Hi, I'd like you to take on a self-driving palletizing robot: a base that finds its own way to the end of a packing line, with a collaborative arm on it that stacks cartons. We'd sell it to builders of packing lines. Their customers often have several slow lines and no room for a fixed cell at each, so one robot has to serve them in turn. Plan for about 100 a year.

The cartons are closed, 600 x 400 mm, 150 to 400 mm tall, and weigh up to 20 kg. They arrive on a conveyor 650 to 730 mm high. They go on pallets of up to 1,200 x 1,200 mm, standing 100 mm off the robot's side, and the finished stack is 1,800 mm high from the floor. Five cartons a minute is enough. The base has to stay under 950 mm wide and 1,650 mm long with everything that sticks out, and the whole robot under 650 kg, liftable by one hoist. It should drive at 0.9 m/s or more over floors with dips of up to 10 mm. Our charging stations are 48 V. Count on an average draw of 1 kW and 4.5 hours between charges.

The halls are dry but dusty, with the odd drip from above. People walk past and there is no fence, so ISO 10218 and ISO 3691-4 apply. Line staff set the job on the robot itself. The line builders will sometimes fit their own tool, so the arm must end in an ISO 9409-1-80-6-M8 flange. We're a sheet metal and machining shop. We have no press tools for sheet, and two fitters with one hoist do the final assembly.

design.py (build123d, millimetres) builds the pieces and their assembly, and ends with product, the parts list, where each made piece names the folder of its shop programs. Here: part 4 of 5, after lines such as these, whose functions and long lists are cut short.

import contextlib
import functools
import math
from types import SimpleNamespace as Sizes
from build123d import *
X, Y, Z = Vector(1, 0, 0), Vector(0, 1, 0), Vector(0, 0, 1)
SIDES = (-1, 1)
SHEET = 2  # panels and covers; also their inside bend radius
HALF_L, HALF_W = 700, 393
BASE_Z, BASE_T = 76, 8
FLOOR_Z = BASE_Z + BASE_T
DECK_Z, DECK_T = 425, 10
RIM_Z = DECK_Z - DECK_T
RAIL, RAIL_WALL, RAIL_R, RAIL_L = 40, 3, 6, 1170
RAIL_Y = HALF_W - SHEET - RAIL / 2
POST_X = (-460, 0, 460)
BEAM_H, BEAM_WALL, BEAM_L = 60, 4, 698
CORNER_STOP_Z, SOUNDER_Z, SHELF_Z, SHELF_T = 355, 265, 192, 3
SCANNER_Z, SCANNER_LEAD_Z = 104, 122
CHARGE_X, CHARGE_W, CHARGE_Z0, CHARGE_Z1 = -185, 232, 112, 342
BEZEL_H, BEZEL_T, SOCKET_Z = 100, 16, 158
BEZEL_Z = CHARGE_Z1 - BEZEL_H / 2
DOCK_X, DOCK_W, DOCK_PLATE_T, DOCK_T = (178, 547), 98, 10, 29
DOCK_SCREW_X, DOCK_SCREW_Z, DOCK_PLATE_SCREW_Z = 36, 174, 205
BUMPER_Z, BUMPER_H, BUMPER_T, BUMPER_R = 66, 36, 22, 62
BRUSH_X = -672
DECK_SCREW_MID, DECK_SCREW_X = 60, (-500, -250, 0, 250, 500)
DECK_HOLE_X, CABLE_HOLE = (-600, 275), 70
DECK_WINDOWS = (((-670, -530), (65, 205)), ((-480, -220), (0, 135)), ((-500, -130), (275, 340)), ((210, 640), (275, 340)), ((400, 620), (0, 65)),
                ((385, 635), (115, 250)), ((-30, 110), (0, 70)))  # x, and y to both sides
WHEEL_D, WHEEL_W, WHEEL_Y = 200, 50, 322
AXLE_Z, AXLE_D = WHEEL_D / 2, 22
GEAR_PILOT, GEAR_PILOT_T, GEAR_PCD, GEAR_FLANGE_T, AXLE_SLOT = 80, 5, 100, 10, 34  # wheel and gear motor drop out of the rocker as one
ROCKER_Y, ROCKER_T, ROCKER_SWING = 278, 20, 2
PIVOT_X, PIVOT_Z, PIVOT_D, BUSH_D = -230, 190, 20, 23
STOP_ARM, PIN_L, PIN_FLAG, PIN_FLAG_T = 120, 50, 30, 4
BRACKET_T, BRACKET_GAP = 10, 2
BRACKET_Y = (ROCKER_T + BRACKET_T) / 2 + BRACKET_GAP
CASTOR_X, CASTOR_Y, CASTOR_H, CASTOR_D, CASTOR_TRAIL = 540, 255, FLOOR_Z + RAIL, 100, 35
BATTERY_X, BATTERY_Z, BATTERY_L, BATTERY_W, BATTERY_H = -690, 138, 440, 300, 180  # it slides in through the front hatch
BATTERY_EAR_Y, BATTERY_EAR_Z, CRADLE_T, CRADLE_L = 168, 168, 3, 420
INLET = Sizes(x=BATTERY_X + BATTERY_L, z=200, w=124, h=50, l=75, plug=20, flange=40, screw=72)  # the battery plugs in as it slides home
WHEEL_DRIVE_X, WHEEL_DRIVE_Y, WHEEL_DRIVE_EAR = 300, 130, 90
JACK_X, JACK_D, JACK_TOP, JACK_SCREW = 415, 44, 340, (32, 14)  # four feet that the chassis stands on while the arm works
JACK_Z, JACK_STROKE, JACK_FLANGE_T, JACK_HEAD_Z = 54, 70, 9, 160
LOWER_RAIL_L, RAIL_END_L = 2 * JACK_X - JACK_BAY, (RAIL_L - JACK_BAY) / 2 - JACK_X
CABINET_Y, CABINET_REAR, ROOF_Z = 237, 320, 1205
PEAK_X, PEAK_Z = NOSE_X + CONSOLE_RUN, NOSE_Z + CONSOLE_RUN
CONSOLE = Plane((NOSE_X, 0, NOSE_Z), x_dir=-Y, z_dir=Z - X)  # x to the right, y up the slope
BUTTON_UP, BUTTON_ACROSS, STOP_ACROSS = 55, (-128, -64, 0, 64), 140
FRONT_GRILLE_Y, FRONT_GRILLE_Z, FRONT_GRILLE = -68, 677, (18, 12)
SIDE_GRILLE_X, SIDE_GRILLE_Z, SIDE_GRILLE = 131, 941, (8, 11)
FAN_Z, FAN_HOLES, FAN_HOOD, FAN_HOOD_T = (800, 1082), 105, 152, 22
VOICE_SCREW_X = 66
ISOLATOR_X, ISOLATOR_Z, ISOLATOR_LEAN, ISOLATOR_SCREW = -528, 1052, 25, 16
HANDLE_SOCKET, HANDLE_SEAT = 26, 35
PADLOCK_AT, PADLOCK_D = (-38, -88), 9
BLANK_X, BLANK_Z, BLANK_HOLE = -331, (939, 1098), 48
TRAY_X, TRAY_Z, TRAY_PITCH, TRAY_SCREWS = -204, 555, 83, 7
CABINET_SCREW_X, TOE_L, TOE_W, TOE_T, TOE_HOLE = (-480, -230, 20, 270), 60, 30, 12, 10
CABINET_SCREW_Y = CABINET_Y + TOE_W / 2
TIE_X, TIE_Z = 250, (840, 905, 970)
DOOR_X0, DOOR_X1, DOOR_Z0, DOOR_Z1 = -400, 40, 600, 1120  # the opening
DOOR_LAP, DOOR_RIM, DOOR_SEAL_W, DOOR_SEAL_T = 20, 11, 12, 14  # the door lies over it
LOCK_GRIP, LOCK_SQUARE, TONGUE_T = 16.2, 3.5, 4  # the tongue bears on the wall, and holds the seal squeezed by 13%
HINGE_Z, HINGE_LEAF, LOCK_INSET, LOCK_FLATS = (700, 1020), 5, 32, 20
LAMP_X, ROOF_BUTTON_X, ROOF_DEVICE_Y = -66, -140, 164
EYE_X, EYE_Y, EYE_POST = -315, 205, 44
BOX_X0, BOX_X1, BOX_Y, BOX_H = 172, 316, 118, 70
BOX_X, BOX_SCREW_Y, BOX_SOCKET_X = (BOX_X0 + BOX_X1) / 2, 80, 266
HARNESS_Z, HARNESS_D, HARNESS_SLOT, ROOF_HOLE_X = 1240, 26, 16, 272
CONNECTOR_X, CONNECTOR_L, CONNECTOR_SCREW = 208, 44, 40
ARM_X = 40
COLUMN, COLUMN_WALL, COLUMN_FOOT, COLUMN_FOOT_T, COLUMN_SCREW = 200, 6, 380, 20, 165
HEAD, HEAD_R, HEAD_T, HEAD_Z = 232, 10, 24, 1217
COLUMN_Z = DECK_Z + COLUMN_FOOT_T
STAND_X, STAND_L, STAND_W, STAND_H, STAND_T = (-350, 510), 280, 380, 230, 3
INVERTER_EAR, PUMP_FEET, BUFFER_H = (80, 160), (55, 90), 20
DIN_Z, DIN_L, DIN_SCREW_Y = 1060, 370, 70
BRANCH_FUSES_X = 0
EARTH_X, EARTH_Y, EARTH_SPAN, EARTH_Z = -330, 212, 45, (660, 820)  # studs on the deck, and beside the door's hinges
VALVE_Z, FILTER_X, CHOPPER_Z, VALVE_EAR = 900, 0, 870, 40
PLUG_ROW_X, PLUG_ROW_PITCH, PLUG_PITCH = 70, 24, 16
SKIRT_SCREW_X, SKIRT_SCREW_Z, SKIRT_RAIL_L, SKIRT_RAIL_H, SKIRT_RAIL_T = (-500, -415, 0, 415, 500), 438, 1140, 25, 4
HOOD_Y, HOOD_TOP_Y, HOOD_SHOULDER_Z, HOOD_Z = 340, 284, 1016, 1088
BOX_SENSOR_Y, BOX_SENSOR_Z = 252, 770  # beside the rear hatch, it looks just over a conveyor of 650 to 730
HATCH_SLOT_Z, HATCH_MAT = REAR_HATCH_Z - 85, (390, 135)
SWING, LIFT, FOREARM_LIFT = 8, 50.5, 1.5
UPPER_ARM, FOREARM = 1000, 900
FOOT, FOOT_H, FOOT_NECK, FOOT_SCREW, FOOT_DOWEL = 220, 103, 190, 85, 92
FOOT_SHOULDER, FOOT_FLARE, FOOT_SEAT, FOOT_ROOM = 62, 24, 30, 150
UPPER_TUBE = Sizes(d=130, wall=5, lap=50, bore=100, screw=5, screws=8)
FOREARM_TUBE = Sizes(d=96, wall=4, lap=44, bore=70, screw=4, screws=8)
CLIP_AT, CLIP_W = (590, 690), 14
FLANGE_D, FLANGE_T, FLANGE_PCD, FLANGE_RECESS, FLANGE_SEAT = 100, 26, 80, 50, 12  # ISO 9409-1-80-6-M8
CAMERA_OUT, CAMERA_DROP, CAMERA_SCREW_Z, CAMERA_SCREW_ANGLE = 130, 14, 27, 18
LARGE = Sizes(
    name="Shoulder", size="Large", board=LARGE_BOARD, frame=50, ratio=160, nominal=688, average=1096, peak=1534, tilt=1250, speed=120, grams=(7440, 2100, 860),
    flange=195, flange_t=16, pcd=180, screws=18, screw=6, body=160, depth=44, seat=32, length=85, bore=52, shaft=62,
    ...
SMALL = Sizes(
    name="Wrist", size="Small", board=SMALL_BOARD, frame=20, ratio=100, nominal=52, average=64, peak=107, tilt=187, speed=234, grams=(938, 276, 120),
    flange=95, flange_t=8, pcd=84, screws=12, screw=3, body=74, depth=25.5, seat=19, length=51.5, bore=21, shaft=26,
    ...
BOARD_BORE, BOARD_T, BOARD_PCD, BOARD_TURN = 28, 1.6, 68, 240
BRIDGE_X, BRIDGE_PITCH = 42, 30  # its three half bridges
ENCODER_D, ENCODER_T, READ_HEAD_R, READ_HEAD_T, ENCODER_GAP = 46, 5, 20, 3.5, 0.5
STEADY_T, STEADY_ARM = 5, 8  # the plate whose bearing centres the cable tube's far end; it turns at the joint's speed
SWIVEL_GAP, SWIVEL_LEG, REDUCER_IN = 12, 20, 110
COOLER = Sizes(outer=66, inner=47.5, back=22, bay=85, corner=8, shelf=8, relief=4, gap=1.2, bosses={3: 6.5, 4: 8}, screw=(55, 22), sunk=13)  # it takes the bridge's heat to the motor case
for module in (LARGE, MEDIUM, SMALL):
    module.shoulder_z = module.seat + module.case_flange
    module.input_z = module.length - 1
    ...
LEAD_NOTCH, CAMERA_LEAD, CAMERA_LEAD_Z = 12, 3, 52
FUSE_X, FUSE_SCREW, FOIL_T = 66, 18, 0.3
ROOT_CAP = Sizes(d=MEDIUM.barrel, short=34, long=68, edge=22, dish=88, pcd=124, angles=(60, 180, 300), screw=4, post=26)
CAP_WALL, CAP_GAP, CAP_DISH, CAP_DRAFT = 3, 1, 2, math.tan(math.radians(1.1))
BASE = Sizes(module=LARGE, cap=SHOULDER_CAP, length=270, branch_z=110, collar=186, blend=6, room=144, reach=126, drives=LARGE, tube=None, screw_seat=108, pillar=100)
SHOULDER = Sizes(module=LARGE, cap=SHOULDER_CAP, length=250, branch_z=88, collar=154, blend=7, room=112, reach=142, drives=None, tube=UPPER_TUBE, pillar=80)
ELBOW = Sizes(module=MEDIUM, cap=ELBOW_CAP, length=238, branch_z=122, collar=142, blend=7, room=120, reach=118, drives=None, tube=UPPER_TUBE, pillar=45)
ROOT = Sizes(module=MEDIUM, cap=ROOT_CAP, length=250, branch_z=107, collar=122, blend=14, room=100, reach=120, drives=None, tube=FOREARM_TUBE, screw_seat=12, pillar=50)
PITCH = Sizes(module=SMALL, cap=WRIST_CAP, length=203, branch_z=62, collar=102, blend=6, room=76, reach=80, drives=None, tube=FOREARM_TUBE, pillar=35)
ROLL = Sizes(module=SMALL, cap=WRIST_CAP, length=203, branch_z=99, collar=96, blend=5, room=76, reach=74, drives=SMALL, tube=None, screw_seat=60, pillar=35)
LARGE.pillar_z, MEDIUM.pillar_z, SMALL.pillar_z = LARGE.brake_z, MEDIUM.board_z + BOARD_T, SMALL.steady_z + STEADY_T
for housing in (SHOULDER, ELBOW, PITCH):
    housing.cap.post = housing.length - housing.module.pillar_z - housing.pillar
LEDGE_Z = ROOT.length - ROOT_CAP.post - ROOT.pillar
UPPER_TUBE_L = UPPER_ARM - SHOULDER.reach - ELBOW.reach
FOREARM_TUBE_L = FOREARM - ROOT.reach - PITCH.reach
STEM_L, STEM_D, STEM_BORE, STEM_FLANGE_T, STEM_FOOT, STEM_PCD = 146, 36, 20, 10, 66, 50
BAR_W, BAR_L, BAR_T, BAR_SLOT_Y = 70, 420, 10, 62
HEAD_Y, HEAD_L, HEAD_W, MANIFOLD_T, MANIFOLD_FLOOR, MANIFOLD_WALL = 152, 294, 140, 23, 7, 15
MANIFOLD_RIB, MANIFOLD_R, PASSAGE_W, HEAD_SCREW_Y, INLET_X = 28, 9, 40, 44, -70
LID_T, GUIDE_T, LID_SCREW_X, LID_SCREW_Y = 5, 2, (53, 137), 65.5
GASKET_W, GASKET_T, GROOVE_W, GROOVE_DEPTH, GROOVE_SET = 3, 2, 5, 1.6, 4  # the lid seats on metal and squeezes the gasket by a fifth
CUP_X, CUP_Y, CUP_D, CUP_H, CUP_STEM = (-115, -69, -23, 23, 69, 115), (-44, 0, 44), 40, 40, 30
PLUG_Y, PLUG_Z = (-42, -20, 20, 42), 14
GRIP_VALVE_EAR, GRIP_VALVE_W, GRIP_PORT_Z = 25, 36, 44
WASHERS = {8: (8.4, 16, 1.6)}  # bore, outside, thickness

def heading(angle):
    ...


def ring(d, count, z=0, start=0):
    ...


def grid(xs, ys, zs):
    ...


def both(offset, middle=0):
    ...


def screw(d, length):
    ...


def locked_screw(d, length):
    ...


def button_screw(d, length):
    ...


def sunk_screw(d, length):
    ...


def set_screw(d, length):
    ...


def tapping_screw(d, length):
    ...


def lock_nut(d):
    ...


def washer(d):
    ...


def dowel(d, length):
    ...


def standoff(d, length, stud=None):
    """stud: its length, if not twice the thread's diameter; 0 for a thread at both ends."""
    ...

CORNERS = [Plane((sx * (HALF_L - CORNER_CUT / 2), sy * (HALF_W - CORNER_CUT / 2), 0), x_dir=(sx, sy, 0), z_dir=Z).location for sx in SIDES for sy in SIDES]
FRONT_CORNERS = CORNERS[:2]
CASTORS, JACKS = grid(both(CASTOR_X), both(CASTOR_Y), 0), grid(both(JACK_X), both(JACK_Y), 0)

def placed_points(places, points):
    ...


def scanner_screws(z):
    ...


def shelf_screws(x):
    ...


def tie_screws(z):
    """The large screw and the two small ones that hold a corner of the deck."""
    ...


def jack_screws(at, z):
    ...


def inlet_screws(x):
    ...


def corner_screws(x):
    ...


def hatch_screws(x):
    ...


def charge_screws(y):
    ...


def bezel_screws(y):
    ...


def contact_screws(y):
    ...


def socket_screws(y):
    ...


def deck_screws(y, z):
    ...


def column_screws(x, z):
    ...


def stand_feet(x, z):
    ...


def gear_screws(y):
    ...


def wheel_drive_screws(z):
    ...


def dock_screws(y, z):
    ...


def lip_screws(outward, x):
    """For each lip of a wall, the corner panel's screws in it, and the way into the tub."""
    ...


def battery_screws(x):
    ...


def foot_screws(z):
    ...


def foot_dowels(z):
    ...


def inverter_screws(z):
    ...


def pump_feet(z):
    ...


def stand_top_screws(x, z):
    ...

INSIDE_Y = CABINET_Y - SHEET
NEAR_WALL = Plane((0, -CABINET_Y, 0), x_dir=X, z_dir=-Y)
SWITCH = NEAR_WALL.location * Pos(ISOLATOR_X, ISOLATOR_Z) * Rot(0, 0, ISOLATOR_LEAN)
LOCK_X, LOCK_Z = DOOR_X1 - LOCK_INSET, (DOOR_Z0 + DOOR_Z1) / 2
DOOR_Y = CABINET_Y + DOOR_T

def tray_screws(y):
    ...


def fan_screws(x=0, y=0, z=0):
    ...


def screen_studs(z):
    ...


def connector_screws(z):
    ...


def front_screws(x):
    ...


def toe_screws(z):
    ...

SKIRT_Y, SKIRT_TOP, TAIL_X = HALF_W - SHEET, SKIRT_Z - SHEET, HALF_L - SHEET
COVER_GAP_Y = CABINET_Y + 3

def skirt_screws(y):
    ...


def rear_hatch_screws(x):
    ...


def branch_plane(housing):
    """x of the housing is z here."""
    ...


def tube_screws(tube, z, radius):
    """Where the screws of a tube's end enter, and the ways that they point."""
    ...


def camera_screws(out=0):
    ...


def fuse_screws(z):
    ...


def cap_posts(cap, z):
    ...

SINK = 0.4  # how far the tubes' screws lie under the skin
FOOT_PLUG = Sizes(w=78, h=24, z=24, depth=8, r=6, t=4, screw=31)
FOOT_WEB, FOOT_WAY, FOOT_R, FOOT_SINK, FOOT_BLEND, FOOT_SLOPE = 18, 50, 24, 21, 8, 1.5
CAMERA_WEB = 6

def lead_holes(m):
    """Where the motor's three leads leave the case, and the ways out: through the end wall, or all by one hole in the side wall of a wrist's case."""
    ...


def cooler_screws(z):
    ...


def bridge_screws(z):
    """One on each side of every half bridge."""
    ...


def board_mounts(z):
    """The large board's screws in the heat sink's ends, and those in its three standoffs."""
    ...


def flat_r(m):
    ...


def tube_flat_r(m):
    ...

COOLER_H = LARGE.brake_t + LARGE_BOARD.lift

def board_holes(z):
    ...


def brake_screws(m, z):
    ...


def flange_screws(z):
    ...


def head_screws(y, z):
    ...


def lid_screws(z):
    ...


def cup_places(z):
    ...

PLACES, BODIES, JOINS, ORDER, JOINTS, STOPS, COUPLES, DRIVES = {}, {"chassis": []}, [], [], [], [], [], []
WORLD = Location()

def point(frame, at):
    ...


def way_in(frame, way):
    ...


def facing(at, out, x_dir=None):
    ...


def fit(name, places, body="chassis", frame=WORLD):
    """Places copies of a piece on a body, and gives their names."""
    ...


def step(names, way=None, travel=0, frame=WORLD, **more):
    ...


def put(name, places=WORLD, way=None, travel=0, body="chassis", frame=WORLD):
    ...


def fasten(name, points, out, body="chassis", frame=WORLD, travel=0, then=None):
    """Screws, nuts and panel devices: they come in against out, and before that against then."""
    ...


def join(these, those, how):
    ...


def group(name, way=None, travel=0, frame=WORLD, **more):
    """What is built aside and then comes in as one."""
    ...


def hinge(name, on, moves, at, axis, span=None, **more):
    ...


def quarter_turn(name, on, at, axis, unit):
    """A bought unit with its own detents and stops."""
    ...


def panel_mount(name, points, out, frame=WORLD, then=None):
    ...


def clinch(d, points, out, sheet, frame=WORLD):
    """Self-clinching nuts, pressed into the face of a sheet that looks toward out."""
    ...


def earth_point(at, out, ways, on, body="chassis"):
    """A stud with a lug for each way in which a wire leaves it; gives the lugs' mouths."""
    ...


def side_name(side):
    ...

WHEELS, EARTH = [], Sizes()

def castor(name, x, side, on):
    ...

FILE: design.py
def build_tub():
    base = put("Base plate")
    brackets = []  # each pair is welded with two jig pins in its holes
    for y in [y for side in SIDES for y in both(BRACKET_Y, side * ROCKER_Y)]:
        brackets += put("Pivot bracket", Vector(PIVOT_X, y, PIVOT_Z), Z, 200)
    join(brackets, base, "weld")
    rails = []
    for side in SIDES:
        lower = put("Lower rail", Vector(0, side * RAIL_Y, FLOOR_Z + RAIL / 2), Z, 200)
        ends = put("Rail end", grid(both((RAIL_L - RAIL_END_L) / 2), side * RAIL_Y, FLOOR_Z + RAIL / 2), Z, 200)
        posts = put("Post", grid(POST_X, side * RAIL_Y, FLOOR_Z + RAIL), Z, 200)
        upper = put("Upper rail", Vector(0, side * RAIL_Y, RIM_Z - RAIL / 2), Z, 60)
        join(lower + ends, base, "weld")
        for post, under in zip(posts, (ends[0], *lower, ends[1])):
            join([post], [under] + upper, "weld")
        rails.append(ends[1:] + upper)
    join(put("Castor bridge", Vector(CASTOR_X, 0, CASTOR_H), X, 220), [r[0] for r in rails], "weld")
    with group("cradle", Z, 350):
        cradle = put("Battery cradle")
        clinch(6, battery_screws(BATTERY_X + 2 * CRADLE_T), X, cradle)
    with group("inlet bracket", Z, 350):
        bracket = put("Inlet bracket")
        clinch(6, inlet_screws(INLET.x + INLET.flange - CRADLE_T), -X, bracket)
    join(cradle + bracket, base, "weld")
    sides = []
    for name, side, rail in zip(("Tub charging side", "Tub side"), SIDES, rails):
        with group(f"{side_name(side)} wall", Y * side, 60):
            wall = put(name)
            for points, inward in lip_screws(Y * side, -SHEET):
                clinch(4, points, inward, wall)
            if side < 0:
                clinch(4, charge_screws(SHEET - HALF_W), Y, wall)
        join(wall, base + rail[1:], "weld")
        sides.append(wall)
    for name, frame in (("rear wall", WORLD), ("front wall", Rot(0, 0, 180))):
        with group(name, X, 60, frame):
            wall = put("Tub end", frame=frame)
            for points, inward in [*lip_screws(X, -SHEET), (hatch_screws(HALF_L - SHEET), -X)]:
                clinch(4, points, inward, wall, frame)
        join(wall, base, "weld")
    for corner, side in zip(FRONT_CORNERS, sides):
        join(put("Corner tie", WORLD, Z, 20, frame=corner), wall + side, "weld")
    for side, rail in zip(SIDES, rails):
        join(put("Rivet nut", deck_screws(side * RAIL_Y, RIM_Z), Z, 20), rail[1:], "crimp")


def drive_unit(side):
    """Gear motor and wheel come up through the floor's bay, and slide out into the rocker's seat."""
    name, out, seat = side_name(side), Y * side, side * (ROCKER_Y - ROCKER_T / 2)
    body, wheel_body, face = f"{name} rocker", f"{name} wheel", facing((0, seat, AXLE_Z), out, X)
    with group(f"{name} drive", path=[-out * (GEAR_PILOT_T + 1), -Z * (WHEEL_D + 20)]):
        motor = step(fit("Gear motor", face, body) + fit("Gear motor shaft", face, wheel_body))
        wheel = put("Drive wheel", facing(Vector(0, side * (WHEEL_Y - WHEEL_W / 2), AXLE_Z), out, X), out, 50, wheel_body)
        hub = Vector(0, side * (WHEEL_Y + WHEEL_W / 2 - 14), AXLE_Z)
        fasten("Wheel washer", [hub], out, wheel_body, travel=20)
        fasten(locked_screw(8, 20), [hub + out * 3], out, wheel_body)
    for at in gear_screws(seat - side * GEAR_FLANGE_T):
        fasten(locked_screw(6, 20), [at], -out, body, then=Z * (at.Z - AXLE_Z) * 2)
    hinge(wheel_body, body, wheel_body, Vector(0, side * WHEEL_Y, AXLE_Z), Y)
    DRIVES.append({"joint": wheel_body, "by": motor, "rated": 60, "peak": 150, "speed": 600, "brake": True})
    WHEELS.append([wheel_body, wheel[0]])


def build_running_gear():
    rockers = []
    for side in SIDES:
        body, pivot = f"{side_name(side)} rocker", Vector(PIVOT_X, side * ROCKER_Y, PIVOT_Z)
        with group(body, Z, 440):
            rocker = put("Rocker", Y * side * ROCKER_Y, body=body)
            join(put("Castor pad", Vector(-CASTOR_X, side * CASTOR_Y, CASTOR_H), -Z, 40, body), rocker, "weld")
            for way in (Y, -Y):
                join(fasten("Rocker bush", [pivot + way * ROCKER_T / 2], way, body, travel=14), rocker, "press")
        hinge(body, "chassis", body, pivot, Y, [-ROCKER_SWING, ROCKER_SWING], holds_by="load")
        rockers.append(rocker)
    for k, side in enumerate(SIDES):
        name, head = side_name(side), side * (ROCKER_Y - BRACKET_Y - BRACKET_T / 2)
        for x, flag in ((PIVOT_X, -X), (PIVOT_X - STOP_ARM, X)):  # the pivot, then the stop
            seat = facing((x, head, PIVOT_Z), -Y * side, flag)
            pin = put("Rocker pin", seat, -Y * side, PIN_L + 5)
            fasten(locked_screw(6, 12), [Vector(PIN_FLAG, 0, PIN_FLAG_T)], Z, frame=seat)
        STOPS.extend({"joint": f"{name} rocker", "at": s * ROCKER_SWING, "between": rockers[k] + pin} for s in SIDES)
        drive_unit(side)
        castor(f"front {name} castor", -CASTOR_X, side, f"{name} rocker")
        castor(f"rear {name} castor", CASTOR_X, side, "chassis")


FEET = []


def levelling_foot(at):
    """Its ram runs down until the pad presses on the floor, and locks itself there."""
    name = f"{'front' if at.X < 0 else 'rear'} {side_name(at.Y)} foot"
    unit = step(fit("Levelling foot", at) + fit("Levelling ram", at, name), -Z, JACK_TOP - BASE_Z + 10)
    fasten(locked_screw(6, 16), jack_screws(at, BASE_Z - JACK_FLANGE_T), -Z)
    JOINTS.append({"name": name, "type": "slide", "on": "chassis", "moves": name, "at": at, "axis": -Z, "range": [0, JACK_STROKE], "holds_by": unit})
    STOPS.extend({"joint": name, "at": end, "between": unit} for end in (0, JACK_STROKE))
    DRIVES.append({"joint": name, "by": unit, "rated": 1000, "peak": 1500, "speed": 30})
    FEET.append(name)


def fit_out_tub():
    put("Earthing brush", X * BRUSH_X, -Z, 80)
    for at in JACKS:
        levelling_foot(at)
    put("Battery inlet", Vector(INLET.x, 0, INLET.z), X, INLET.flange + 5)
    fasten(locked_screw(6, 12), inlet_screws(INLET.x + INLET.flange + 4), X)
    put("Battery", Vector(BATTERY_X, 0, BATTERY_Z), -X, BATTERY_L + 40)
    fasten(locked_screw(6, 12), battery_screws(BATTERY_X), -X)
    put("Wheel drive", grid(WHEEL_DRIVE_X, both(WHEEL_DRIVE_Y), FLOOR_Z), Z, 350)
    fasten(locked_screw(6, 12), wheel_drive_screws(FLOOR_Z + 4), Z)
    for k, corner in enumerate(CORNERS):
        with group(f"corner {k + 1}", X, 110, corner):
            panel = put("Corner panel", frame=corner)
            clinch(4, shelf_screws(0), -X, panel, corner)
            put("Scanner shelf", X * SHEET, X, 20, frame=corner)
            fasten(button_screw(4, 10), shelf_screws(SHEET + SHELF_T), X, frame=corner)
            join(fasten("Grommet", [Vector(SHEET, 0, SCANNER_LEAD_Z)], X, frame=corner, travel=8), panel, "snap")
            panel_mount("Corner stop button", [Vector(SHEET, 0, CORNER_STOP_Z)], X, corner)
            panel_mount("Sounder", [Vector(SHEET, 0, SOUNDER_Z)], X, corner)
        fasten(button_screw(4, 8), corner_screws(SHEET), X, frame=corner)
        put("Safety scanner", WORLD, X, 90, frame=corner)
        fasten(screw(4, 16), scanner_screws(BASE_Z), -Z, frame=corner)
    for turn in (0, 180):
        put("Hatch", X * HALF_L, X, 20, frame=Rot(0, 0, turn))
        fasten(button_screw(4, 8), hatch_screws(HALF_L + SHEET), X, frame=Rot(0, 0, turn))
    with group("charging", -Y, 50):
        wall = Pos(0, -HALF_W, 0)
        clinch(4, socket_screws(0) + contact_screws(0), Y, put("Charge panel", frame=wall), wall)
        for name in ("Charge bezel", "Charging contacts", "Charging socket"):
            put(name, -Y * SHEET, -Y, 40, frame=wall)
        fasten(tapping_screw(2.9, 9.5), bezel_screws(0), Y, frame=wall, travel=12)
        fasten(screw(4, 12), contact_screws(-SHEET - 6), -Y, frame=wall)
        fasten(button_screw(4, 10), socket_screws(-SHEET - 4), -Y, frame=wall)
    fasten(button_screw(4, 8), charge_screws(-HALF_W - SHEET), -Y)
    join(put("Bumper", Z * BUMPER_Z, -Z, 110), ["Base plate-1"], "glue")
    put("Docking plate", grid(DOCK_X, -HALF_W, 0), -Y, 40)
    fasten(button_screw(5, 20), dock_screws(-HALF_W - DOCK_PLATE_T, DOCK_PLATE_SCREW_Z), -Y)
    fasten(lock_nut(5), dock_screws(SHEET - HALF_W, DOCK_PLATE_SCREW_Z), Y, travel=60, then=Z * 260)
    put("Docking block", [facing(p, -Y, X) for p in grid(DOCK_X, -HALF_W - DOCK_PLATE_T, 0)], -Y, 40)
    fasten(screw(6, 30), dock_screws(8 - HALF_W - DOCK_PLATE_T - DOCK_T, DOCK_SCREW_Z), -Y)


COLUMN_FRONT = facing((ARM_X - COLUMN / 2, 0, DIN_Z), -X, -Y)
RAIL_UNITS = (("Fuse holder", 162), ("Contactor", 114), ("Contactor", 56), ("Terminal block", -6), ("Safety controller", -74), ("Converter", -146))


def build_deck():
    with group("deck", Z, 100):
        deck = put("Deck")
        join(put("Deck beam", grid(both(COLUMN / 2, ARM_X), 0, RIM_Z - BEAM_H / 2), -Z, 20), deck, "weld")
        join(put("Front rail", X * (SHEET - HALF_L), Z, 20), deck, "weld")
        for k, ((x0, x1), (y0, y1)) in enumerate(DECK_WINDOWS, 1):
            join(put(f"Window cover {k}", grid((x0 + x1) / 2, both((y0 + y1) / 2) if y0 else 0, RIM_Z), -Z, BEAM_H + 10), deck, "glue")
        join(put("Deck grommet", grid(DECK_HOLE_X, 0, DECK_Z), Z, 16), deck, "snap")
        EARTH.inverter, EARTH.deck = earth_point(Vector(EARTH_X, EARTH_Y, DECK_Z), Z, (X, -X), deck)
    put("Skirt rail", [Pos(DECK_SCREW_MID, side * SKIRT_Y, DECK_Z) * Rot(0, 0, 90 + 90 * side) for side in SIDES], Z, 30)
    fasten(locked_screw(8, 35), deck_screws(both(RAIL_Y), DECK_Z + SKIRT_RAIL_T), Z)
    for points, d in zip(tie_screws(DECK_Z), (8, 4)):
        fasten(button_screw(d, 16), placed_points(FRONT_CORNERS, points), Z)
    with group("column", Z, 40):
        foot = put("Column foot", Vector(ARM_X, 0, DECK_Z))
        column = put("Column", Vector(ARM_X, 0, COLUMN_Z), Z, 20)
        gussets = put("Gusset", [Pos(ARM_X, 0, COLUMN_Z) * Rot(0, 0, turn) * Pos(COLUMN / 2, 0, 0) for turn in range(0, 360, 90)], Z, 800)
        head = put("Column head", Vector(ARM_X, 0, HEAD_Z), Z, 20)
        join(column, foot + head, "weld")
        join(gussets, foot + column, "weld")
        join(put(dowel(8, 24), [p + X * ARM_X for p in foot_dowels(HEAD_Z - 13)], Z, 20), head, "press")
    fasten(locked_screw(10, 30), column_screws(ARM_X, COLUMN_Z), Z)
    rail = put("Mounting rail", WORLD, Z, 20, frame=COLUMN_FRONT)
    fasten(button_screw(5, 8), grid(both(DIN_SCREW_Y), 0, 1), Z, frame=COLUMN_FRONT)
    for name, wall in (("Vacuum valve", facing((ARM_X + COLUMN / 2, 0, VALVE_Z), X, Y)), ("Brake chopper", facing((ARM_X, -COLUMN / 2, CHOPPER_Z), -Y, X)),
                       ("Vacuum filter", facing((FILTER_X, COLUMN / 2, VALVE_Z), Y, -X)), ("Branch fuses", facing((BRANCH_FUSES_X, COLUMN / 2, DIN_Z), Y, X))):  # these two face the door
        put(name, WORLD, Z, 30, frame=wall)
        fasten(screw(5, 10), grid(both(VALVE_EAR), 0, 3), Z, frame=wall)
    put("Inverter", Vector(STAND_X[0], 0, DECK_Z), Z, 900)
    fasten(screw(6, 12), inverter_screws(DECK_Z + 3), Z)
    put("Rubber buffer", pump_feet(DECK_Z), Z, 20)
    put("Vacuum pump", Vector(STAND_X[1], 0, DECK_Z + BUFFER_H), Z, 900)
    fasten(locked_screw(6, 12), pump_feet(DECK_Z + BUFFER_H + 4), Z)
    for name, x in zip(("controller stand", "tank stand"), STAND_X):
        with group(name, Z, 900):
            clinch(6, stand_top_screws(x, DECK_Z + STAND_H - STAND_T), -Z, put("Stand", Vector(x, 0, DECK_Z)))
    fasten(screw(6, 12), [p for x in STAND_X for p in stand_feet(x, DECK_Z + STAND_T)], Z)
    for name, x, ear in zip(("Controller", "Vacuum tank"), STAND_X, (3, 4)):
        put(name, Vector(x, 0, DECK_Z + STAND_H), Z, 700)
        fasten(locked_screw(6, 12), stand_top_screws(x, DECK_Z + STAND_H + ear), Z)
    for name, along in RAIL_UNITS:
        join(put(name, X * along, -X, DIN_L / 2 + along + 40, frame=COLUMN_FRONT), rail, "clamp")


def build_cabinet():
    wall, console = NEAR_WALL.location, CONSOLE.location
    join(put("Roof seal", Vector(ARM_X, 0, ROOF_Z + SHEET), Z, 30), ["Column head-1"], "glue")
    with group("cabinet", Z, 860):
        vent = put("Cabinet vent side")
        wrap = put("Cabinet front", WORLD, Y, 40) + put("Cabinet roof", WORLD, Y, 40)
        far = put("Cabinet door side", WORLD, Y, 40)
        join(vent + far, wrap, "weld")
        join(wrap[:1], wrap[1:], "weld")
        join(put("Lifting bar", Vector(EYE_X, 0, ROOF_Z - SHEET), -Z, 40), vent + far + wrap[1:], "weld")
        for side, sheet in zip(SIDES, (vent, far)):
            join(put("Toe block", grid(CABINET_SCREW_X, side * CABINET_SCREW_Y, DECK_Z), Y * side, 20), sheet, "weld")
        join(put("Padlock hasp", Rot(0, 0, 90) * Pos(PADLOCK_AT), Z, 20, frame=SWITCH), vent, "weld")
        join(fasten("Screen stud", screen_studs(-SHEET), -Z, frame=console, travel=14), wrap[:1], "weld")
        pivots, lock = grid(DOOR_X0 - DOOR_LAP - 1, DOOR_Y + HINGE_LEAF, HINGE_Z), facing((LOCK_X, DOOR_Y, LOCK_Z), Y, X)
        wall_x, door_x = both(EARTH_SPAN, DOOR_X0)
        pins = put("Hinge pin leaf", pivots, Y, 30)
        join(pins, far, "weld")
        EARTH.cabinet, EARTH.wall = earth_point(Vector(wall_x, INSIDE_Y, EARTH_Z[0]), -Y, (-X, Z), far)
        with group("door", path=[Z * 32, X * 6, Y * 40]):  # it is hung after the coating, and open
            door = put("Door", body="door")
            sockets = put("Hinge socket leaf", pivots, Y, 30, "door")
            join(sockets, door, "weld")
            EARTH.door, = earth_point(Vector(door_x, DOOR_Y - SHEET, EARTH_Z[1]), -Y, (-Z,), door, "door")
            seal = put("Door seal", facing(((DOOR_X0 + DOOR_X1) / 2, DOOR_Y - SHEET, LOCK_Z), -Y, X), -Y, 30, "door")
            join(seal, door, "glue")
        barrel_parts = step(fit("Lock body", lock, "door") + fit("Lock spindle", lock, "door lock"), Y, 30)
        fasten("Panel nut", [-Z * SHEET], -Z, "door", lock, 30)
        put("Lock tongue", lock, -Y, 30, "door lock")
        fasten(screw(4, 8), [-Z * (LOCK_GRIP + TONGUE_T)], -Z, "door lock", lock)
        hinge("door", "chassis", "door", pivots[0], Z, [0, 180], after={"door lock": 90}, holds_by="hand", lifts_off=True)
        quarter_turn("door lock", "door", lock.position, Y, barrel_parts)
        STOPS.extend([{"joint": "door", "at": 0, "between": seal + far}, {"joint": "door", "at": 180, "between": pins[:1] + sockets[:1]}])
        below = -Z * (PEAK_Z - DECK_Z)
        screen = step(fit("Touch panel", console) + fit("Screen glass", console), path=[way_in(console, -Z) * 16, below])
        join(screen[1:], screen[:1], "glue")
        fasten(lock_nut(6), screen_studs(-SHEET - 3), -Z, frame=console, travel=12, then=below)
        for side in SIDES:
            with group(f"{side_name(side)} tray", -Z, 160):
                tray = put("Cable tray", Pos(TRAY_X, side * INSIDE_Y, TRAY_Z) * Rot(0, 0, 90 + 90 * side))
                clinch(4, tray_screws(side * (INSIDE_Y - SHEET)), -Y * side, tray)
            fasten(button_screw(4, 8), tray_screws(side * CABINET_Y), Y * side)
        join(put("Grille filter", Vector(SHEET - HALF_L, FRONT_GRILLE_Y, FRONT_GRILLE_Z), X, 30), wrap[:1], "glue")
        fasten("Tie mount", grid(TIE_X, TIE_Z, -SHEET), -Z, frame=wall, travel=20)
        fasten(button_screw(4, 8), grid(TIE_X, TIE_Z, 0), Z, frame=wall)
        put("Fan filter", grid(SIDE_GRILLE_X, FAN_Z, 0), Z, 20, frame=wall)
        put("Fan hood", grid(SIDE_GRILLE_X, FAN_Z, 0), Z, 20, frame=wall)
        put("Fan", [facing(p, -Z, X) for p in grid(SIDE_GRILLE_X, FAN_Z, -SHEET)], -Z, 40, frame=wall)
        fasten(tapping_screw(4.2, 38), [p for z in FAN_Z for p in fan_screws(SIDE_GRILLE_X, z, -SHEET - 25)], -Z, frame=wall, travel=42)
        put("Voice unit", facing((SIDE_GRILLE_X, SIDE_GRILLE_Z, -SHEET), -Z, X), -Z, 60, frame=wall)
        fasten(button_screw(4, 8), grid(both(VOICE_SCREW_X, SIDE_GRILLE_X), SIDE_GRILLE_Z, 0), Z, frame=wall)
        join(put("Blanking plug", grid(BLANK_X, BLANK_Z, 0), Z, 20, frame=wall), vent, "snap")
        isolator = step(fit("Isolator", -Z * SHEET, frame=SWITCH) + fit("Isolator shaft", -Z * SHEET, "isolator", SWITCH), Y, 34)
        fasten(button_screw(4, 8), grid(both(ISOLATOR_SCREW), 0, 0), Z, frame=SWITCH)
        put("Isolator handle", Z, Z, 34, "isolator", SWITCH)
        fasten(locked_screw(4, 16), [Z * (1 + HANDLE_SEAT)], Z, "isolator", SWITCH)
        quarter_turn("isolator", "chassis", SWITCH.position, -Y, isolator)
        panel_mount("Green button", grid(BUTTON_ACROSS[:2], BUTTON_UP, 0), Z, console)
        panel_mount("Yellow button", grid(BUTTON_ACROSS[2:], BUTTON_UP, 0), Z, console)
        panel_mount("Emergency stop", grid(STOP_ACROSS, BUTTON_UP, 0), Z, console)
        panel_mount("Yellow button", grid(ROOF_BUTTON_X, both(ROOF_DEVICE_Y), ROOF_Z), Z)
        panel_mount("Roof lamp", grid(LAMP_X, both(ROOF_DEVICE_Y), ROOF_Z), Z)
        put("Lifting eye", grid(EYE_X, both(EYE_Y), ROOF_Z), Z, 30)
        join(put("Roof grommet", Vector(ROOF_HOLE_X, 0, ROOF_Z), Z, 8), wrap[1:], "snap")
        clinch(4, connector_screws(ROOF_Z - SHEET), -Z, wrap[1:])
        put("Arm connector", Vector(CONNECTOR_X, 0, ROOF_Z), Z, 20)
        fasten(screw(4, 10), connector_screws(ROOF_Z + 4), Z)
        put(standoff(5, BOX_H, stud=0), grid(BOX_X, both(BOX_SCREW_Y), ROOF_Z), Z, 20)
        fasten(screw(5, 10), grid(BOX_X, both(BOX_SCREW_Y), ROOF_Z - SHEET), -Z)
        with group("adapter box", Z, 90):
            box = put("Adapter box")
            join(fasten("Grommet", [Vector(BOX_X0, 0, HARNESS_Z)], -X, travel=8), box, "snap")
            panel_mount("Service socket", [Vector(BOX_SOCKET_X, -BOX_Y, HARNESS_Z)], -Y)
        fasten(button_screw(5, 12), grid(BOX_X, both(BOX_SCREW_Y), ROOF_Z + BOX_H + SHEET), Z)
    put(washer(8), toe_screws(DECK_Z + TOE_T), Z, 20)
    fasten(locked_screw(8, 25), toe_screws(DECK_Z + TOE_T + WASHERS[8][2]), Z)
    fasten(button_screw(4, 8), front_screws(-HALF_L), -X)
    for side, sheet in zip(SIDES, (vent, far)):
        join(put("Cover seal", Y * side * (CABINET_Y + COVER_GAP_Y) / 2, Y * side, 20), sheet, "glue")
    join(put("Rear cover seal", Vector(CABINET_REAR, 0, HOOD_Z), X, 20), wrap[1:], "glue")
    with group("orange cover", path=[[0, 0, SKIRT_RAIL_H + 10], [1400, 0, 0]]):
        tail = put("Skirt tail")
        skirts = put("Service skirt", WORLD, Z - Y, 30) + put("Skirt", WORLD, Z + Y, 30)
        hood = put("Hood", WORLD, Z, 30)
        cheeks = put("Right cheek", WORLD, Z - 2 * X, 30) + put("Left cheek", WORLD, Z - 2 * X, 30)
        back = put("Hood back", WORLD, X, 60)
        join(skirts, tail + hood, "weld")
        join(cheeks + back, hood, "weld")
        panel_mount("Box sensor", [Vector(HALF_L, BOX_SENSOR_Y, BOX_SENSOR_Z)], X, then=-Y * BOX_SENSOR_Y)
        clinch(4, rear_hatch_screws(TAIL_X), -X, back)
        with group("rear hatch", X, 20):
            hatch = put("Rear hatch", X * HALF_L)
            join(put("Hatch filter", Vector(HALF_L, 0, HATCH_SLOT_Z), -X, 20), hatch, "glue")
        fasten(button_screw(4, 8), rear_hatch_screws(HALF_L + SHEET), X)
    for side in SIDES:
        fasten(button_screw(4, 8), skirt_screws(side * HALF_W), Y * side)


# The arm's frames: z along the axis from the output face to the cap, x toward the branch
AHEAD, ASIDE = heading(SWING), heading(SWING - 90)
UPPER, FORE = (AHEAD * math.cos(math.radians(a)) + Z * math.sin(math.radians(a)) for a in (LIFT, FOREARM_LIFT))
J1 = facing((ARM_X, 0, HEAD_Z + FOOT_H), Z, ASIDE)
J2 = facing(point(J1, (BASE.reach, 0, BASE.branch_z)), ASIDE, UPPER)
J3 = facing(point(J2, (UPPER_ARM, 0, SHOULDER.branch_z - ELBOW.branch_z)), ASIDE, -UPPER)
J3_OUT = facing(J3.position, -ASIDE, FORE)
J4 = facing(point(J3_OUT, (FOREARM, 0, ROOT.branch_z - PITCH.branch_z)), -ASIDE, -FORE)
J5 = facing(J4.position + ASIDE * ROLL.reach - Z * ROLL.branch_z, Z, -ASIDE)
TOOL = facing(J5.position - Z * FLANGE_T, Z, AHEAD)
REDUCER = facing(point(J4, (PITCH.reach + REDUCER_IN, 0, PITCH.branch_z)), FORE)
HEAD_TOP = -STEM_L - BAR_T
MANIFOLD_Z = HEAD_TOP - LID_T - MANIFOLD_T
CUP_Z = MANIFOLD_Z - CUP_STEM - GUIDE_T

# name, housing, its frame and body, the body on the output, and how the output's holes are turned
AXES = [Sizes(name="J1", housing=BASE, frame=J1, body="shoulder", output="chassis", clock=facing(J1.position, Z, X), cap="Shoulder cap", gasket="Base"),
        Sizes(name="J2", housing=SHOULDER, frame=J2, body="upper arm", output="shoulder", clock=facing(J2.position, ASIDE, Z) * Rot(0, 0, 180 / LARGE.out_screws), cap="Shoulder cap", gasket="Shoulder"),
        Sizes(name="J3", housing=ELBOW, frame=J3, body="upper arm", output="forearm", clock=facing(J3.position, ASIDE, FORE), cap="Elbow cap", gasket="Elbow"),
        Sizes(name="J4", housing=PITCH, frame=J4, body="forearm", output="wrist", clock=facing(J4.position, -ASIDE, Z) * Rot(0, 0, 180 / SMALL.out_screws), cap="Wrist cap", gasket="Wrist"),
        Sizes(name="J5", housing=ROLL, frame=J5, body="wrist", output="gripper", clock=facing(J5.position, Z, AHEAD), cap="Wrist cap", gasket="Wrist")]


def fit_encoder(axis, name, z, radius, body, travel):
    """The ring's gap to its head is set by a feeler gauge; its screw bears on a flat at that radius."""
    length = max(length for length in (6, 10, 12) if radius + length < ENCODER_D / 2)
    put(name, Z * z, Z, travel, body, axis.frame)
    fasten(set_screw(3, length), [Vector(-radius - length, 0, z + ENCODER_T / 2)], -X, body, axis.frame, ENCODER_D / 2 - radius + 1)


def shaft_size(module):
    return "Small" if module is SMALL else "Large"


def in_tube(module, line):
    _, r, angle, _ = module.lines[line]
    return heading(angle) * r


def swivel_at(module):
    return in_tube(module, 0) + Z * (module.tube_z + SWIVEL_GAP + SWIVEL_LEG)


def build_module(axis, housing):
    """Reducer, motor and brake are built on the bench, go in at the mouth and are closed by the gap ring."""
    m, frame, body, spinning = axis.housing.module, axis.frame, axis.body, f"{axis.name} rotor"
    size = shaft_size(m)
    with group(f"{axis.name} module", -Z, m.tube_z + 10, frame):
        reducer, output, generator = step(fit(f"{m.name} reducer", frame, body) + fit(f"{m.name} reducer output", axis.clock, axis.output) + fit(f"{m.name} wave generator", frame, spinning))
        shaft = put(f"{m.name} rotor shaft", WORLD, Z, 10, spinning, frame)
        fasten(locked_screw(m.input_screw, m.input_screw_l), ring(m.input_pcd, 6, m.input_z + m.disc_t), Z, spinning, frame)
        rotor = put(f"{m.name} rotor", WORLD, Z, 90, spinning, frame)
        inner, outer = step(fit(f"{size} bearing inner ring", Z * m.wall_z, spinning, frame) + fit(f"{size} bearing outer ring", Z * m.wall_z, body, frame), Z, 60, frame)
        with group(f"{axis.name} motor case", Z, 160, frame):
            case = put(f"{m.name} motor case", frame, body=body)
            coils = put(f"{m.name} stator", WORLD, -Z, 105, body, frame)
            for at, way in zip(*lead_holes(m)):
                join(fasten(f"{m.name} lead bush", [at], way, body, frame, 16), case, "press")
        step(fit(f"{m.size} brake", Z * m.brake_z, body, frame) + fit(f"{m.size} brake disc", Z * m.brake_z, spinning, frame), Z, 40, frame)
        fasten(locked_screw(m.brake_screw, 25 if m is SMALL else 30), brake_screws(m, m.brake_z + m.brake_t), Z, body, frame)
        fit_encoder(axis, f"{size} motor encoder ring", m.motor_ring_z, flat_r(m), spinning, 10)
        if m is SMALL:
            put(standoff(3, m.board.lift), board_holes(m.brake_z + m.brake_t), Z, 10, body, frame)
        else:
            seat = frame * Rot(0, 0, BOARD_TURN) * Pos(0, 0, m.brake_z)
            sink = put("Heat sink", WORLD, Z, 40, body, seat)
            fasten(locked_screw(4, 30), cooler_screws(COOLER_H - COOLER.sunk), Z, body, seat)
            join(put("Thermal pad", grid(BRIDGE_X, (0, *both(BRIDGE_PITCH)), COOLER_H - COOLER.gap), Z, 10, body, seat), sink, "glue")
            put(standoff(4, COOLER_H), board_mounts(0)[1], Z, 10, body, seat)
        hub = put(f"{m.name} tube hub", WORLD, -Z, 20, axis.output, frame)
        tube = put(f"{m.name} cable tube", WORLD, -Z, m.tube_z + 10, axis.output, frame)
    fasten(locked_screw(m.screw, m.flange_screw_l), ring(m.pcd, m.screws, m.seat - m.flange_t, 180 / m.screws), -Z, body, frame)
    gap_ring = put(f"{m.name} gap ring", WORLD, -Z, 20, body, frame)
    join(put(f"{m.name} seal", WORLD, -Z, 20, body, frame), gap_ring, "press")
    join(rotor, shaft, "glue")
    join([inner], shaft, "press")
    join(coils + [outer], case, "glue")
    join(hub, [output] + tube, "glue")
    join(gap_ring, housing, "glue")  # a flange sealant, which lets go when the module is changed
    way = way_in(frame, Z)
    hinge(spinning, body, spinning, frame.position, way)
    axis.motor, axis.gearing = coils + rotor, [generator, reducer if axis.housing.module is LARGE else output]
    axis.casting = housing


def screw_output(axis, web, length, inside=None):
    """Inside the next housing, the screws come in at its open top, and the driver through the holes in its back."""
    m = axis.housing.module
    fasten(locked_screw(m.out_screw, length), ring(m.out_pcd, m.out_screws, -web), -Z, axis.output, axis.clock, 1.8 * length, inside and Z * inside.length)


def close_joint(axis):
    housing, frame, body = axis.housing, axis.frame, axis.body
    m, cap = housing.module, housing.cap
    with group(f"{axis.name} board", Z, 110, frame):
        seat = frame * Rot(0, 0, BOARD_TURN)
        board = put(m.board.name, Z * m.board_z, body=body, frame=seat)
        for z, way in ((m.board_z - READ_HEAD_T, -Z), (m.board_z + BOARD_T, Z)):
            join(put("Encoder head", Vector(-READ_HEAD_R, 0, z), way, 10, body, seat), board, "solder")
    size, top = shaft_size(m), m.board_z + BOARD_T
    if m is not SMALL:
        ends, between = board_mounts(top)
        fasten(locked_screw(3, 8), bridge_screws(top), Z, body, seat)
        fasten(screw(4, 10), ends + between if m is LARGE else between[::2], Z, body, seat)  # at the elbow the cap's pillars take the other three holes
    fit_encoder(axis, f"{size} output encoder ring", m.output_ring_z, tube_flat_r(m), axis.output, 90)
    foot = top if m is SMALL else m.brake_z + m.brake_t
    put(standoff(3, round(m.steady_z - foot)), board_holes(foot), Z, 90, body, frame)
    with group(f"{axis.name} steady", Z, 90, frame):  # its bearing is a dry slip fit on the tube, so plate, ring, board and brake come off again
        plate = put(f"{size} steady plate", Z * m.steady_z, body=body, frame=frame)
        _, outer = step(fit(f"{size} steady bearing inner ring", Z * m.steady_z, axis.output, frame) + fit(f"{size} steady bearing outer ring", Z * m.steady_z, body, frame), Z, 10, frame)
    join([outer], plate, "glue")
    if m is not SMALL:
        fasten(screw(3, 10), board_holes(m.steady_z + STEADY_T), Z, body, frame)
    put(standoff(cap.screw, housing.pillar, 10 if m is SMALL else None), cap_posts(cap, m.pillar_z), Z, 110, body, frame)
    put(f"{size} hose swivel", swivel_at(m), Z, 60, body, frame)
    fit_cap(axis.cap, axis.gasket, axis.casting, housing, frame, body)


def fit_cap(name, gasket, casting, housing, frame, body):
    cap = housing.cap
    join(put(f"{gasket} cap gasket", WORLD, Z, 110, body, frame), casting, "glue")
    put(name, Z * housing.length, Z, 110, body, frame)
    fasten(screw(cap.screw, 10 if cap.screw > 3 else 8), cap_posts(cap, housing.length - cap.post + CAP_WALL), Z, body, frame, cap.post + 10)


def build_link(tube_name, tube, length, start, start_name, start_frame, end_name, end_frame, body, clips=()):
    """Two housings and their tube are bonded in a jig, then screwed."""
    along = start_frame * branch_plane(start).location
    first = put(start_name, start_frame, body=body)
    pipe = put(tube_name, Z * start.reach, Z, tube.lap + 5, body, along)
    for x in clips:
        join(put("Hose clip", facing(point(along, Z * x), FORE, FORE.cross(ASIDE) - ASIDE * 0.7), FORE, start.reach + length - x + CLIP_W, body), pipe, "clamp")
    second = put(end_name, end_frame, way_in(along, Z), tube.lap + 5, body)
    join(pipe, first + second, "glue")
    for z in (start.reach + tube.lap / 2, start.reach + length - tube.lap / 2):
        for at, way in zip(*tube_screws(tube, z, tube.d / 2 - SINK)):
            fasten(sunk_screw(tube.screw, 16 if tube is UPPER_TUBE else 12), [at], -way, body, along)
    return first, second

def build_arm():
    j1, j2, j3, j4, j5 = AXES
    with group("arm", Z, 40):
        shoulder, elbow = build_link("Upper arm tube", UPPER_TUBE, UPPER_TUBE_L, SHOULDER, "Shoulder housing", J2, "Elbow housing", J3, "upper arm")
        build_module(j2, shoulder)
        build_module(j3, elbow)
        base = put("Base housing", J1, -ASIDE, 20, "shoulder")
        screw_output(j2, BASE.reach - BASE.screw_seat, 30, BASE)
        join(put("Base cover foil", WORLD, -X, 30, "shoulder", J1), base, "glue")
        build_module(j1, base)
        foot = put("Arm foot", Vector(ARM_X, 0, HEAD_Z), -Z, 20)
        screw_output(j1, FOOT_WEB, 30)
        pocket = facing((ARM_X, FOOT_PLUG.depth - FOOT / 2, HEAD_Z + FOOT_PLUG.z), -Y, X)
        put("Foot socket", pocket, -Y, 12)
        fasten(screw(3, 10), grid(both(FOOT_PLUG.screw), 0, FOOT_PLUG.t), Z, frame=pocket)
        join(fasten("Harness bush", [Vector(ARM_X + FOOT / 2, 0, HARNESS_Z)], X, travel=40), foot, "press")
        with group("forearm", -ASIDE, 20):
            root, pitch = build_link("Forearm tube", FOREARM_TUBE, FOREARM_TUBE_L, ROOT, "Forearm root", J3_OUT, "Wrist housing", J4, "forearm", CLIP_AT)
            step(fit("Hose reducer", REDUCER, "forearm"), path=[FORE * (PITCH.reach + REDUCER_IN), -ASIDE * PITCH.length])
            build_module(j4, pitch)
            roll = put("Flange housing", J5, ASIDE, 20, "wrist")
            join(fasten("Camera lead bush", [Vector(0, SMALL.barrel / 2, CAMERA_LEAD_Z)], Y, "wrist", J5, 8), roll, "press")
            screw_output(j4, ROLL.reach - ROLL.screw_seat, 20, ROLL)
            join(put("Flange cover foil", WORLD, -X, 30, "wrist", J5), roll, "glue")
            build_module(j5, roll)
            flange = put("Tool flange", TOOL, -Z, 20, "gripper")
            screw_output(j5, FLANGE_T - FLANGE_SEAT, 20)
            join(put(dowel(8, 20), Vector(FLANGE_PCD / 2, 0, -10), -Z, 14, "gripper", TOOL), flange, "press")
        screw_output(j3, ROOT.screw_seat, 20)
        for axis in AXES:
            close_joint(axis)
        put(standoff(ROOT_CAP.screw, ROOT.pillar), cap_posts(ROOT_CAP, LEDGE_Z), Z, 60, "forearm", J3_OUT)
        put("Wrist fuse", Vector(FUSE_X, 0, LEDGE_Z), Z, 60, "forearm", J3_OUT)
        fasten(screw(4, 10), fuse_screws(LEDGE_Z + 3), Z, "forearm", J3_OUT)
        fit_cap("Forearm cap", "Forearm", root, ROOT, J3_OUT, "forearm")
    for at in foot_screws(HEAD_Z + FOOT_SEAT):
        fasten(locked_screw(12, 45), [at + X * ARM_X], Z, travel=80, then=X * at.X * 3)
    with group("camera", Y, 30, J5):
        put("Camera bracket", J5, body="wrist")
        camera = step(fit("Camera", J5, "wrist") + fit("Camera lens", J5, "wrist"), Y, 20, J5)
        join(camera[1:], camera[:1], "glue")
        fasten(screw(3, 12), grid(both(13), CAMERA_OUT - 18 - CAMERA_WEB, -CAMERA_DROP - 14), -Y, "wrist", J5)
    for at, way in zip(*camera_screws(4)):
        fasten(screw(3, 10), [at], -way, "wrist", J5)
    elbow_bend = FOREARM_LIFT - LIFT
    # The joints' own ranges. No stop ends them: software keeps the arm off the cabinet and the floor, and the cables from winding up.
    spans = ([-180 - SWING, 180 - SWING], [-90 - LIFT, 270 - LIFT], [-160 - elbow_bend, 160 - elbow_bend], [-180, 180], [-360, 360])
    links = ("chassis", "shoulder", "upper arm", "forearm", "wrist", "gripper")
    for axis, span, way, on, moves in zip(AXES, spans, (Z, ASIDE, ASIDE, ASIDE, Z), links, links[1:]):
        m = axis.housing.module
        hinge(axis.name, on, moves, axis.frame.position, way, span)
        sense = round(way.dot(way_in(axis.frame, Z))) * (1 if moves == axis.output else -1)
        COUPLES.append({"follows": f"{axis.name} rotor", "drive": axis.name, "ratio": -sense * m.ratio, "between": axis.gearing, "unit": True})
        # Rated is the lesser of the reducer's average limit and what the motor gives through it; J4 passes it only if it tilts a full load.
        DRIVES.append({"joint": axis.name, "by": axis.motor, "rated": m.rated, "peak": m.peak, "speed": m.speed, "brake": True})


def build_gripper():
    on = dict(body="gripper", frame=TOOL)
    put("Gripper stem", WORLD, -Z, 20, **on)
    fasten(locked_screw(8, 20), flange_screws(-STEM_FLANGE_T), -Z, **on)
    with group("gripper", -Z, 130):
        put("Crossbar", -Z * STEM_L, **on)
        for k, y in enumerate(both(HEAD_Y)):
            head = dict(body="gripper", frame=TOOL * Pos(0, y, 0))
            with group(f"suction head {k + 1}", -Z, 40):
                put("Manifold", Z * MANIFOLD_Z, **head)
                put("Manifold gasket", Z * (MANIFOLD_Z + MANIFOLD_T - GROOVE_DEPTH), Z, 10, **head)
                put("Manifold lid", Z * (HEAD_TOP - LID_T), Z, 10, **head)
                fasten(screw(4, 12), lid_screws(HEAD_TOP), Z, **head)
                put("Hose fitting", Vector(INLET_X, 0, HEAD_TOP), Z, 10, **head)
                for side in SIDES:
                    fasten("Port plug", grid(side * HEAD_L / 2, PLUG_Y, MANIFOLD_Z + PLUG_Z), X * side, travel=12, **head)
                put("Cup stem", cup_places(MANIFOLD_Z), -Z, 10, **head)
                put("Cup plate", Z * CUP_Z, -Z, 10, **head)
                put("Suction cup", cup_places(CUP_Z), -Z, 12, **head)
            fasten(locked_screw(8, 25), head_screws(0, -STEM_L), Z, **head)
        put("Gripper valve", Vector(0, HEAD_Y, -STEM_L), Z, 20, **on)
        fasten(screw(4, 12), grid(0, both(GRIP_VALVE_EAR, HEAD_Y), 4 - STEM_L), Z, **on)
    fasten(locked_screw(6, 20), ring(STEM_PCD, 4, HEAD_TOP, 45), -Z, **on)


build_tub()
build_running_gear()
fit_out_tub()
build_deck()
build_cabinet()
build_arm()
build_gripper()


# ---------------------------------------------------------------- cables and hoses

# Supply rails
#   48 V battery, 105 Ah, 125 A, 35 mm2: from the inlet that it plugs into, plus through the fuse and the isolator to the first contactor; minus
#     to the terminal block. It is charged through its own management from the contact plate or the socket, 60 V 50 A; both are dead until a
#     charger answers. The management reports to the controller by CAN.
#   48 V unswitched: from the first contactor's inlet to the branch fuses, 63 A for the inverter (16 mm2), 16 A for the converter (4 mm2),
#     16 A for the vacuum pump (9 A, 2.5 mm2), and 2 A for the arm's brakes by way of the safety controller's contacts.
#   48 V for the drives, 100 A lasting, 35 mm2: through both contactors to the terminal block. Its fused branches feed the two wheel drives (30 A, 60 A
#     peak each, and from them the feet, 2 A each) and the arm (63 A); wheels and arm don't run together. The brake chopper stays on this
#   The arm's 63 A go by two loose cores of 10 mm2 and plugs of 100 A from board to board as far as J3, then through a fuse of 16 A and
#     1.5 mm2 to the wrists.
#   220 V AC, 3 A: from the inverter to the controller, with its earth core. Inverter, deck, cabinet and door are bonded, stud to stud.
#   24 V, 20 A, unswitched: from the converter to the safety controller and to the controller's plugs. In the bus cables it keeps the
#     logic of all drives, the camera and the gripper valve alive in a stop. It reaches no brake.
#   24 V for the wheels' brakes, 1.5 A: only through two contacts of the safety controller, and the yellow cable to each wheel drive.
# Drivers and inputs
#   Wheel motors, their brakes and encoders: one wheel drive each, by a hybrid cable. It has a bus cable from the controller, and the yellow one
#     from the safety controller, with both channels of safe torque off and the brake's supply. The feet have their own drivers.
#   J1 to J5: the drive board under each cap feeds the motor by three cores (10 mm2 for 50 A and 76 A peak, 4 mm2 for 26 A, 1 mm2 for 9 A) and the
#     brake by two, and carries the heads of both encoders. The bus cable holds CAN, 24 V, the brakes' 48 V and their return; the five boards
#     share its far termination. Cores are threaded with their crimped contacts, which then click into keyed plugs. On J5's board the camera
#     has a socket of its own, beside that of the gripper valve.
#   Stop buttons (5) and bumper: two channels each to the safety controller; scanners (4): safe Ethernet, whose scans it passes on to the
#     controller for navigation. In a stop it at once takes the wheels' torque and their brakes' supply away, whatever controller, bus or drives
#     do: the tyres' grip stops the robot from 1.05 m/s in 0.35 m, within a protective field of 0.6 m. The arm slows down in 0.6 s, and
#     after 1 s both contactors and its brakes' line drop. A scanner's warning field slows the chassis and sounds that corner's sounder. The
#     shallow wedge along each wall that no scanner sees can only be reached through their fields; after a stop nothing moves until a green
#     button is pressed.
#   Speed monitor: the safety controller reads both encoders of every joint by its own tap of the arm's bus, and stops the arm if elbow or
#     tool pass 2 m/s; J1 to J3 have their full speed with the tool within 0.95 m of their axis. In the worst stop with 20 kg, the floor's
#     reaction then lies 225 mm from the middle, with the feet at 368, and J1's bearing takes 1200 of its 1250 N m (1150 on the brakes alone).
#   Brake release: while the console's last yellow button is held, the safety controller feeds both brake lines with the contactors open. The
#     joint or the wheels chosen on the screen can then be pushed by hand; shorted windings let a loaded joint sink slowly.
#   Screen, other console and roof buttons, lamps, fans, voice unit, box sensor, both service sockets and vacuum valve: the controller's plugs.
# Vacuum: pump, tank, valve, filter, then a hose through all five joints, with a swivel at each, to the gripper's distributor and the two manifolds.
#   No stop switches the pump or a valve off, so the load stays on the cups; if the battery fails, tank and check valve hold it for a time.
#   The distributor's release valve lets air in to set the load down.

CABLES = []
FUSE, FIRST, SECOND, BLOCK, SAFETY, CONVERTER = range(6)  # the units on the mounting rail
RED, BLACK, GREY, ORANGE_SHEATH, GREEN_YELLOW, VIOLET, YELLOW, HOSE = "red rubber", "black rubber", "grey rubber", "orange rubber", "#9bc53d rubber", "violet rubber", "yellow rubber", "#d9dde3 rubber"


def cable(d, finish, *way, bend=4.5):
    """way: the corners of its path; a body's name says what the following corners ride on. bend: their radius in diameters, where there is room."""
    body, corners = "chassis", []
    for item in way:
        if isinstance(item, str):
            body = item
        else:
            corners.append((body, Vector(item)))
    legs = [b - a for (_, a), (_, b) in zip(corners, corners[1:])]
    slopes = [0, *(math.tan(math.radians(u.get_angle(v) / 2)) for u, v in zip(legs, legs[1:])), 0]
    through = [(*corners[0], legs[0].normalized())]
    for k, (body, at) in enumerate(corners[1:-1], 1):
        u, v = legs[k - 1].normalized(), legs[k].normalized()
        if slopes[k] < 0.08:
            through.append((body, at, (u + v).normalized()))
            continue
        radius = min(bend * d, legs[k - 1].length / (slopes[k - 1] + slopes[k]), legs[k].length / (slopes[k] + slopes[k + 1]))
        crown = at + (v - u).normalized() * radius * (math.hypot(1, slopes[k]) - 1)
        through += [(body, at - u * radius * slopes[k], u), (body, crown, (u + v).normalized()), (body, at + v * radius * slopes[k], v)]
    through.append((*corners[-1], legs[-1].normalized()))
    CABLES.append({"d": d, "finish": finish, "through": [b for a, b in zip([None, *through], through) if not a or (a[1] - b[1]).length > 1]})


def level(at, z):
    return Vector(at.X, at.Y, z)


def arch(a, b, z):
    """From a up or down to the level z, across, and on to b."""
    return [a, level(a, z), level(b, z), b]


def terminal(unit, end, along=0, out=24):
    """On the upper (1) or lower (-1) face of a unit on the mounting rail."""
    return point(COLUMN_FRONT, (RAIL_UNITS[unit][1] + along, end * (100, 96, 96, 96, 104, 124)[unit] / 2, out))


def fused(x, y, end):
    """On the upper (1) or lower (-1) face of the branch fuses."""
    return Vector(BRANCH_FUSES_X + x, COLUMN / 2 + y, DIN_Z + 40 * end)


def battery_terminal(y):
    return Vector(INLET.x + INLET.l - 14, y, INLET.z + INLET.h / 2)


def to_connector(y, z=0):
    """Up through the roof, and into the back of the arm's connector."""
    return [(ROOF_HOLE_X + z, y, 1110), (ROOF_HOLE_X + z, y, HARNESS_Z + z), (CONNECTOR_X + CONNECTOR_L / 2, y, HARNESS_Z + z)]


def plug(k, row=0):
    return Vector(STAND_X[0] + PLUG_ROW_X - row * PLUG_ROW_PITCH, (k - 8) * PLUG_PITCH, DECK_Z + STAND_H + 292)


def front_plug(k):
    return Vector(STAND_X[0] - 139, (k - 2) * 50, DECK_Z + STAND_H + 220)


def by_tray(start, side, lane, hole, z):
    """Down in front of the column, along a cable tray, and through a hole of the deck to the level z."""
    y, tray = side * (205 + 8 * lane), TRAY_Z - 26
    turn = hole.X + (8 * lane - 12) * math.copysign(1, hole.X)
    drop = Vector(turn, side * (8 + 4 * lane), tray)
    return [start, level(start, 720 + 12 * lane), Vector(start.X, y, 620 + 12 * lane), Vector(start.X, y, tray), Vector(turn, y, tray), drop, level(drop, z)]


def wire_supply():
    hole, top, over = DECK_HOLE_X[0] + 18, DIN_Z + 95, BATTERY_Z + BATTERY_H + 27
    for colour, end, y, z in ((RED, terminal(FUSE, -1), -6, 968), (BLACK, terminal(BLOCK, -1, -18, 20), 6, 972)):
        post = battery_terminal(2 * y)
        cable(10, colour, post, level(post, over), (hole, y, over), (hole, y, 720), (hole, 16 * y, 820), (hole + 40, 16 * y, z), level(end, z), end)
    post, end = battery_terminal(40), plug(9, 1)
    cable(4, GREY, post, level(post, over), (hole - 6, 22, over), (hole - 6, 22, 640), (hole + 50, 22, 740), (hole + 50, 22, 985), level(end, 985), end)
    poles = grid(both(16, ISOLATOR_X), 70 - INSIDE_Y, ISOLATOR_Z)
    for start, pole, y in ((terminal(FUSE, 1), poles[1], -120), (terminal(FIRST, 1), poles[0], -90)):
        cable(10, RED, start, level(start, top), (-230, y, top), (-400, y, pole.Z), (pole.X, y, pole.Z), pole)
    cable(10, RED, *arch(terminal(FIRST, -1, 8), terminal(SECOND, -1, -8), DIN_Z - 86))
    cable(10, RED, *arch(terminal(SECOND, 1, 8), terminal(BLOCK, 1, -8), DIN_Z + 86))
    inlet, outlet = grid(STAND_X[0] - 117, both(60), DECK_Z + 80)
    start, end, feed, back = terminal(FIRST, 1, 0, 56), fused(8, 22, 1), fused(0, 38, -1), terminal(BLOCK, -1, 20, 30)
    cable(10, RED, start, level(start, top + 24), (start.X, end.Y, top + 24), level(end, top + 24), end)
    for way, colour, dy in (([feed, level(feed, 975), (-150, 144, 945), (-150, 144, 590)], RED, 5), ([back, level(back, 590)], BLACK, -5)):
        cable(8, colour, *way, (-190, inlet.Y + dy, 590), (inlet.X - 70, inlet.Y + dy, 590), (inlet.X - 70, inlet.Y + dy, inlet.Z), inlet + Y * dy)
    cable(7, BLACK, outlet, outlet - X * 80, front_plug(3) - X * 58, front_plug(3))
    cable(5, RED, *arch(fused(-16, 36, 1), terminal(CONVERTER, 1, 10, 56), DIN_Z + 92))
    cable(5, BLACK, *arch(terminal(BLOCK, 1, -22, 30), terminal(CONVERTER, 1, 20, 30), DIN_Z + 100))
    cable(5, GREY, *arch(terminal(CONVERTER, 1, 0, 90), terminal(SAFETY, 1, 0, 80), DIN_Z + 88))
    cable(6, GREY, *arch(terminal(CONVERTER, -1, 0, 95), plug(16), DIN_Z - 88))
    for unit in (FIRST, SECOND):
        cable(3, GREY, *arch(terminal(SAFETY, 1, 28 - 8 * unit, 66), terminal(unit, 1, -18, 66), DIN_Z + 64 + 6 * unit))
    cable(4, GREY, *arch(terminal(SAFETY, -1, 0, 86), plug(13), DIN_Z - 84))
    cable(6, GREY, *arch(terminal(SAFETY, -1, 12, 88), plug(13, 1), DIN_Z - 74))
    start, end = fused(-22, 8, 1), terminal(SAFETY, 1, -24, 12)
    cable(3, RED, *arch(start, end, DIN_Z + 72))
    for colour, along, z in ((RED, 4, CHOPPER_Z + 34), (BLACK, 14, CHOPPER_Z + 20)):
        start, y = terminal(BLOCK, -1, along, 38), -COLUMN / 2 - 30
        cable(6, colour, start, level(start, z), (start.X, y, z), (ARM_X - 30, y, z))
    x, z = CHARGE_X - 42, BEZEL_Z - 20
    leads = ([(CHARGE_X, 14 - HALF_W, BEZEL_Z), (CHARGE_X, -260, BEZEL_Z)], [(x, 28 - HALF_W, SOCKET_Z), (x, -328, SOCKET_Z), (x, -328, z)])
    for way, end in zip(leads, map(battery_terminal, (-32, -52))):
        cable(8, BLACK, *way, level(end, way[-1][2]), end)
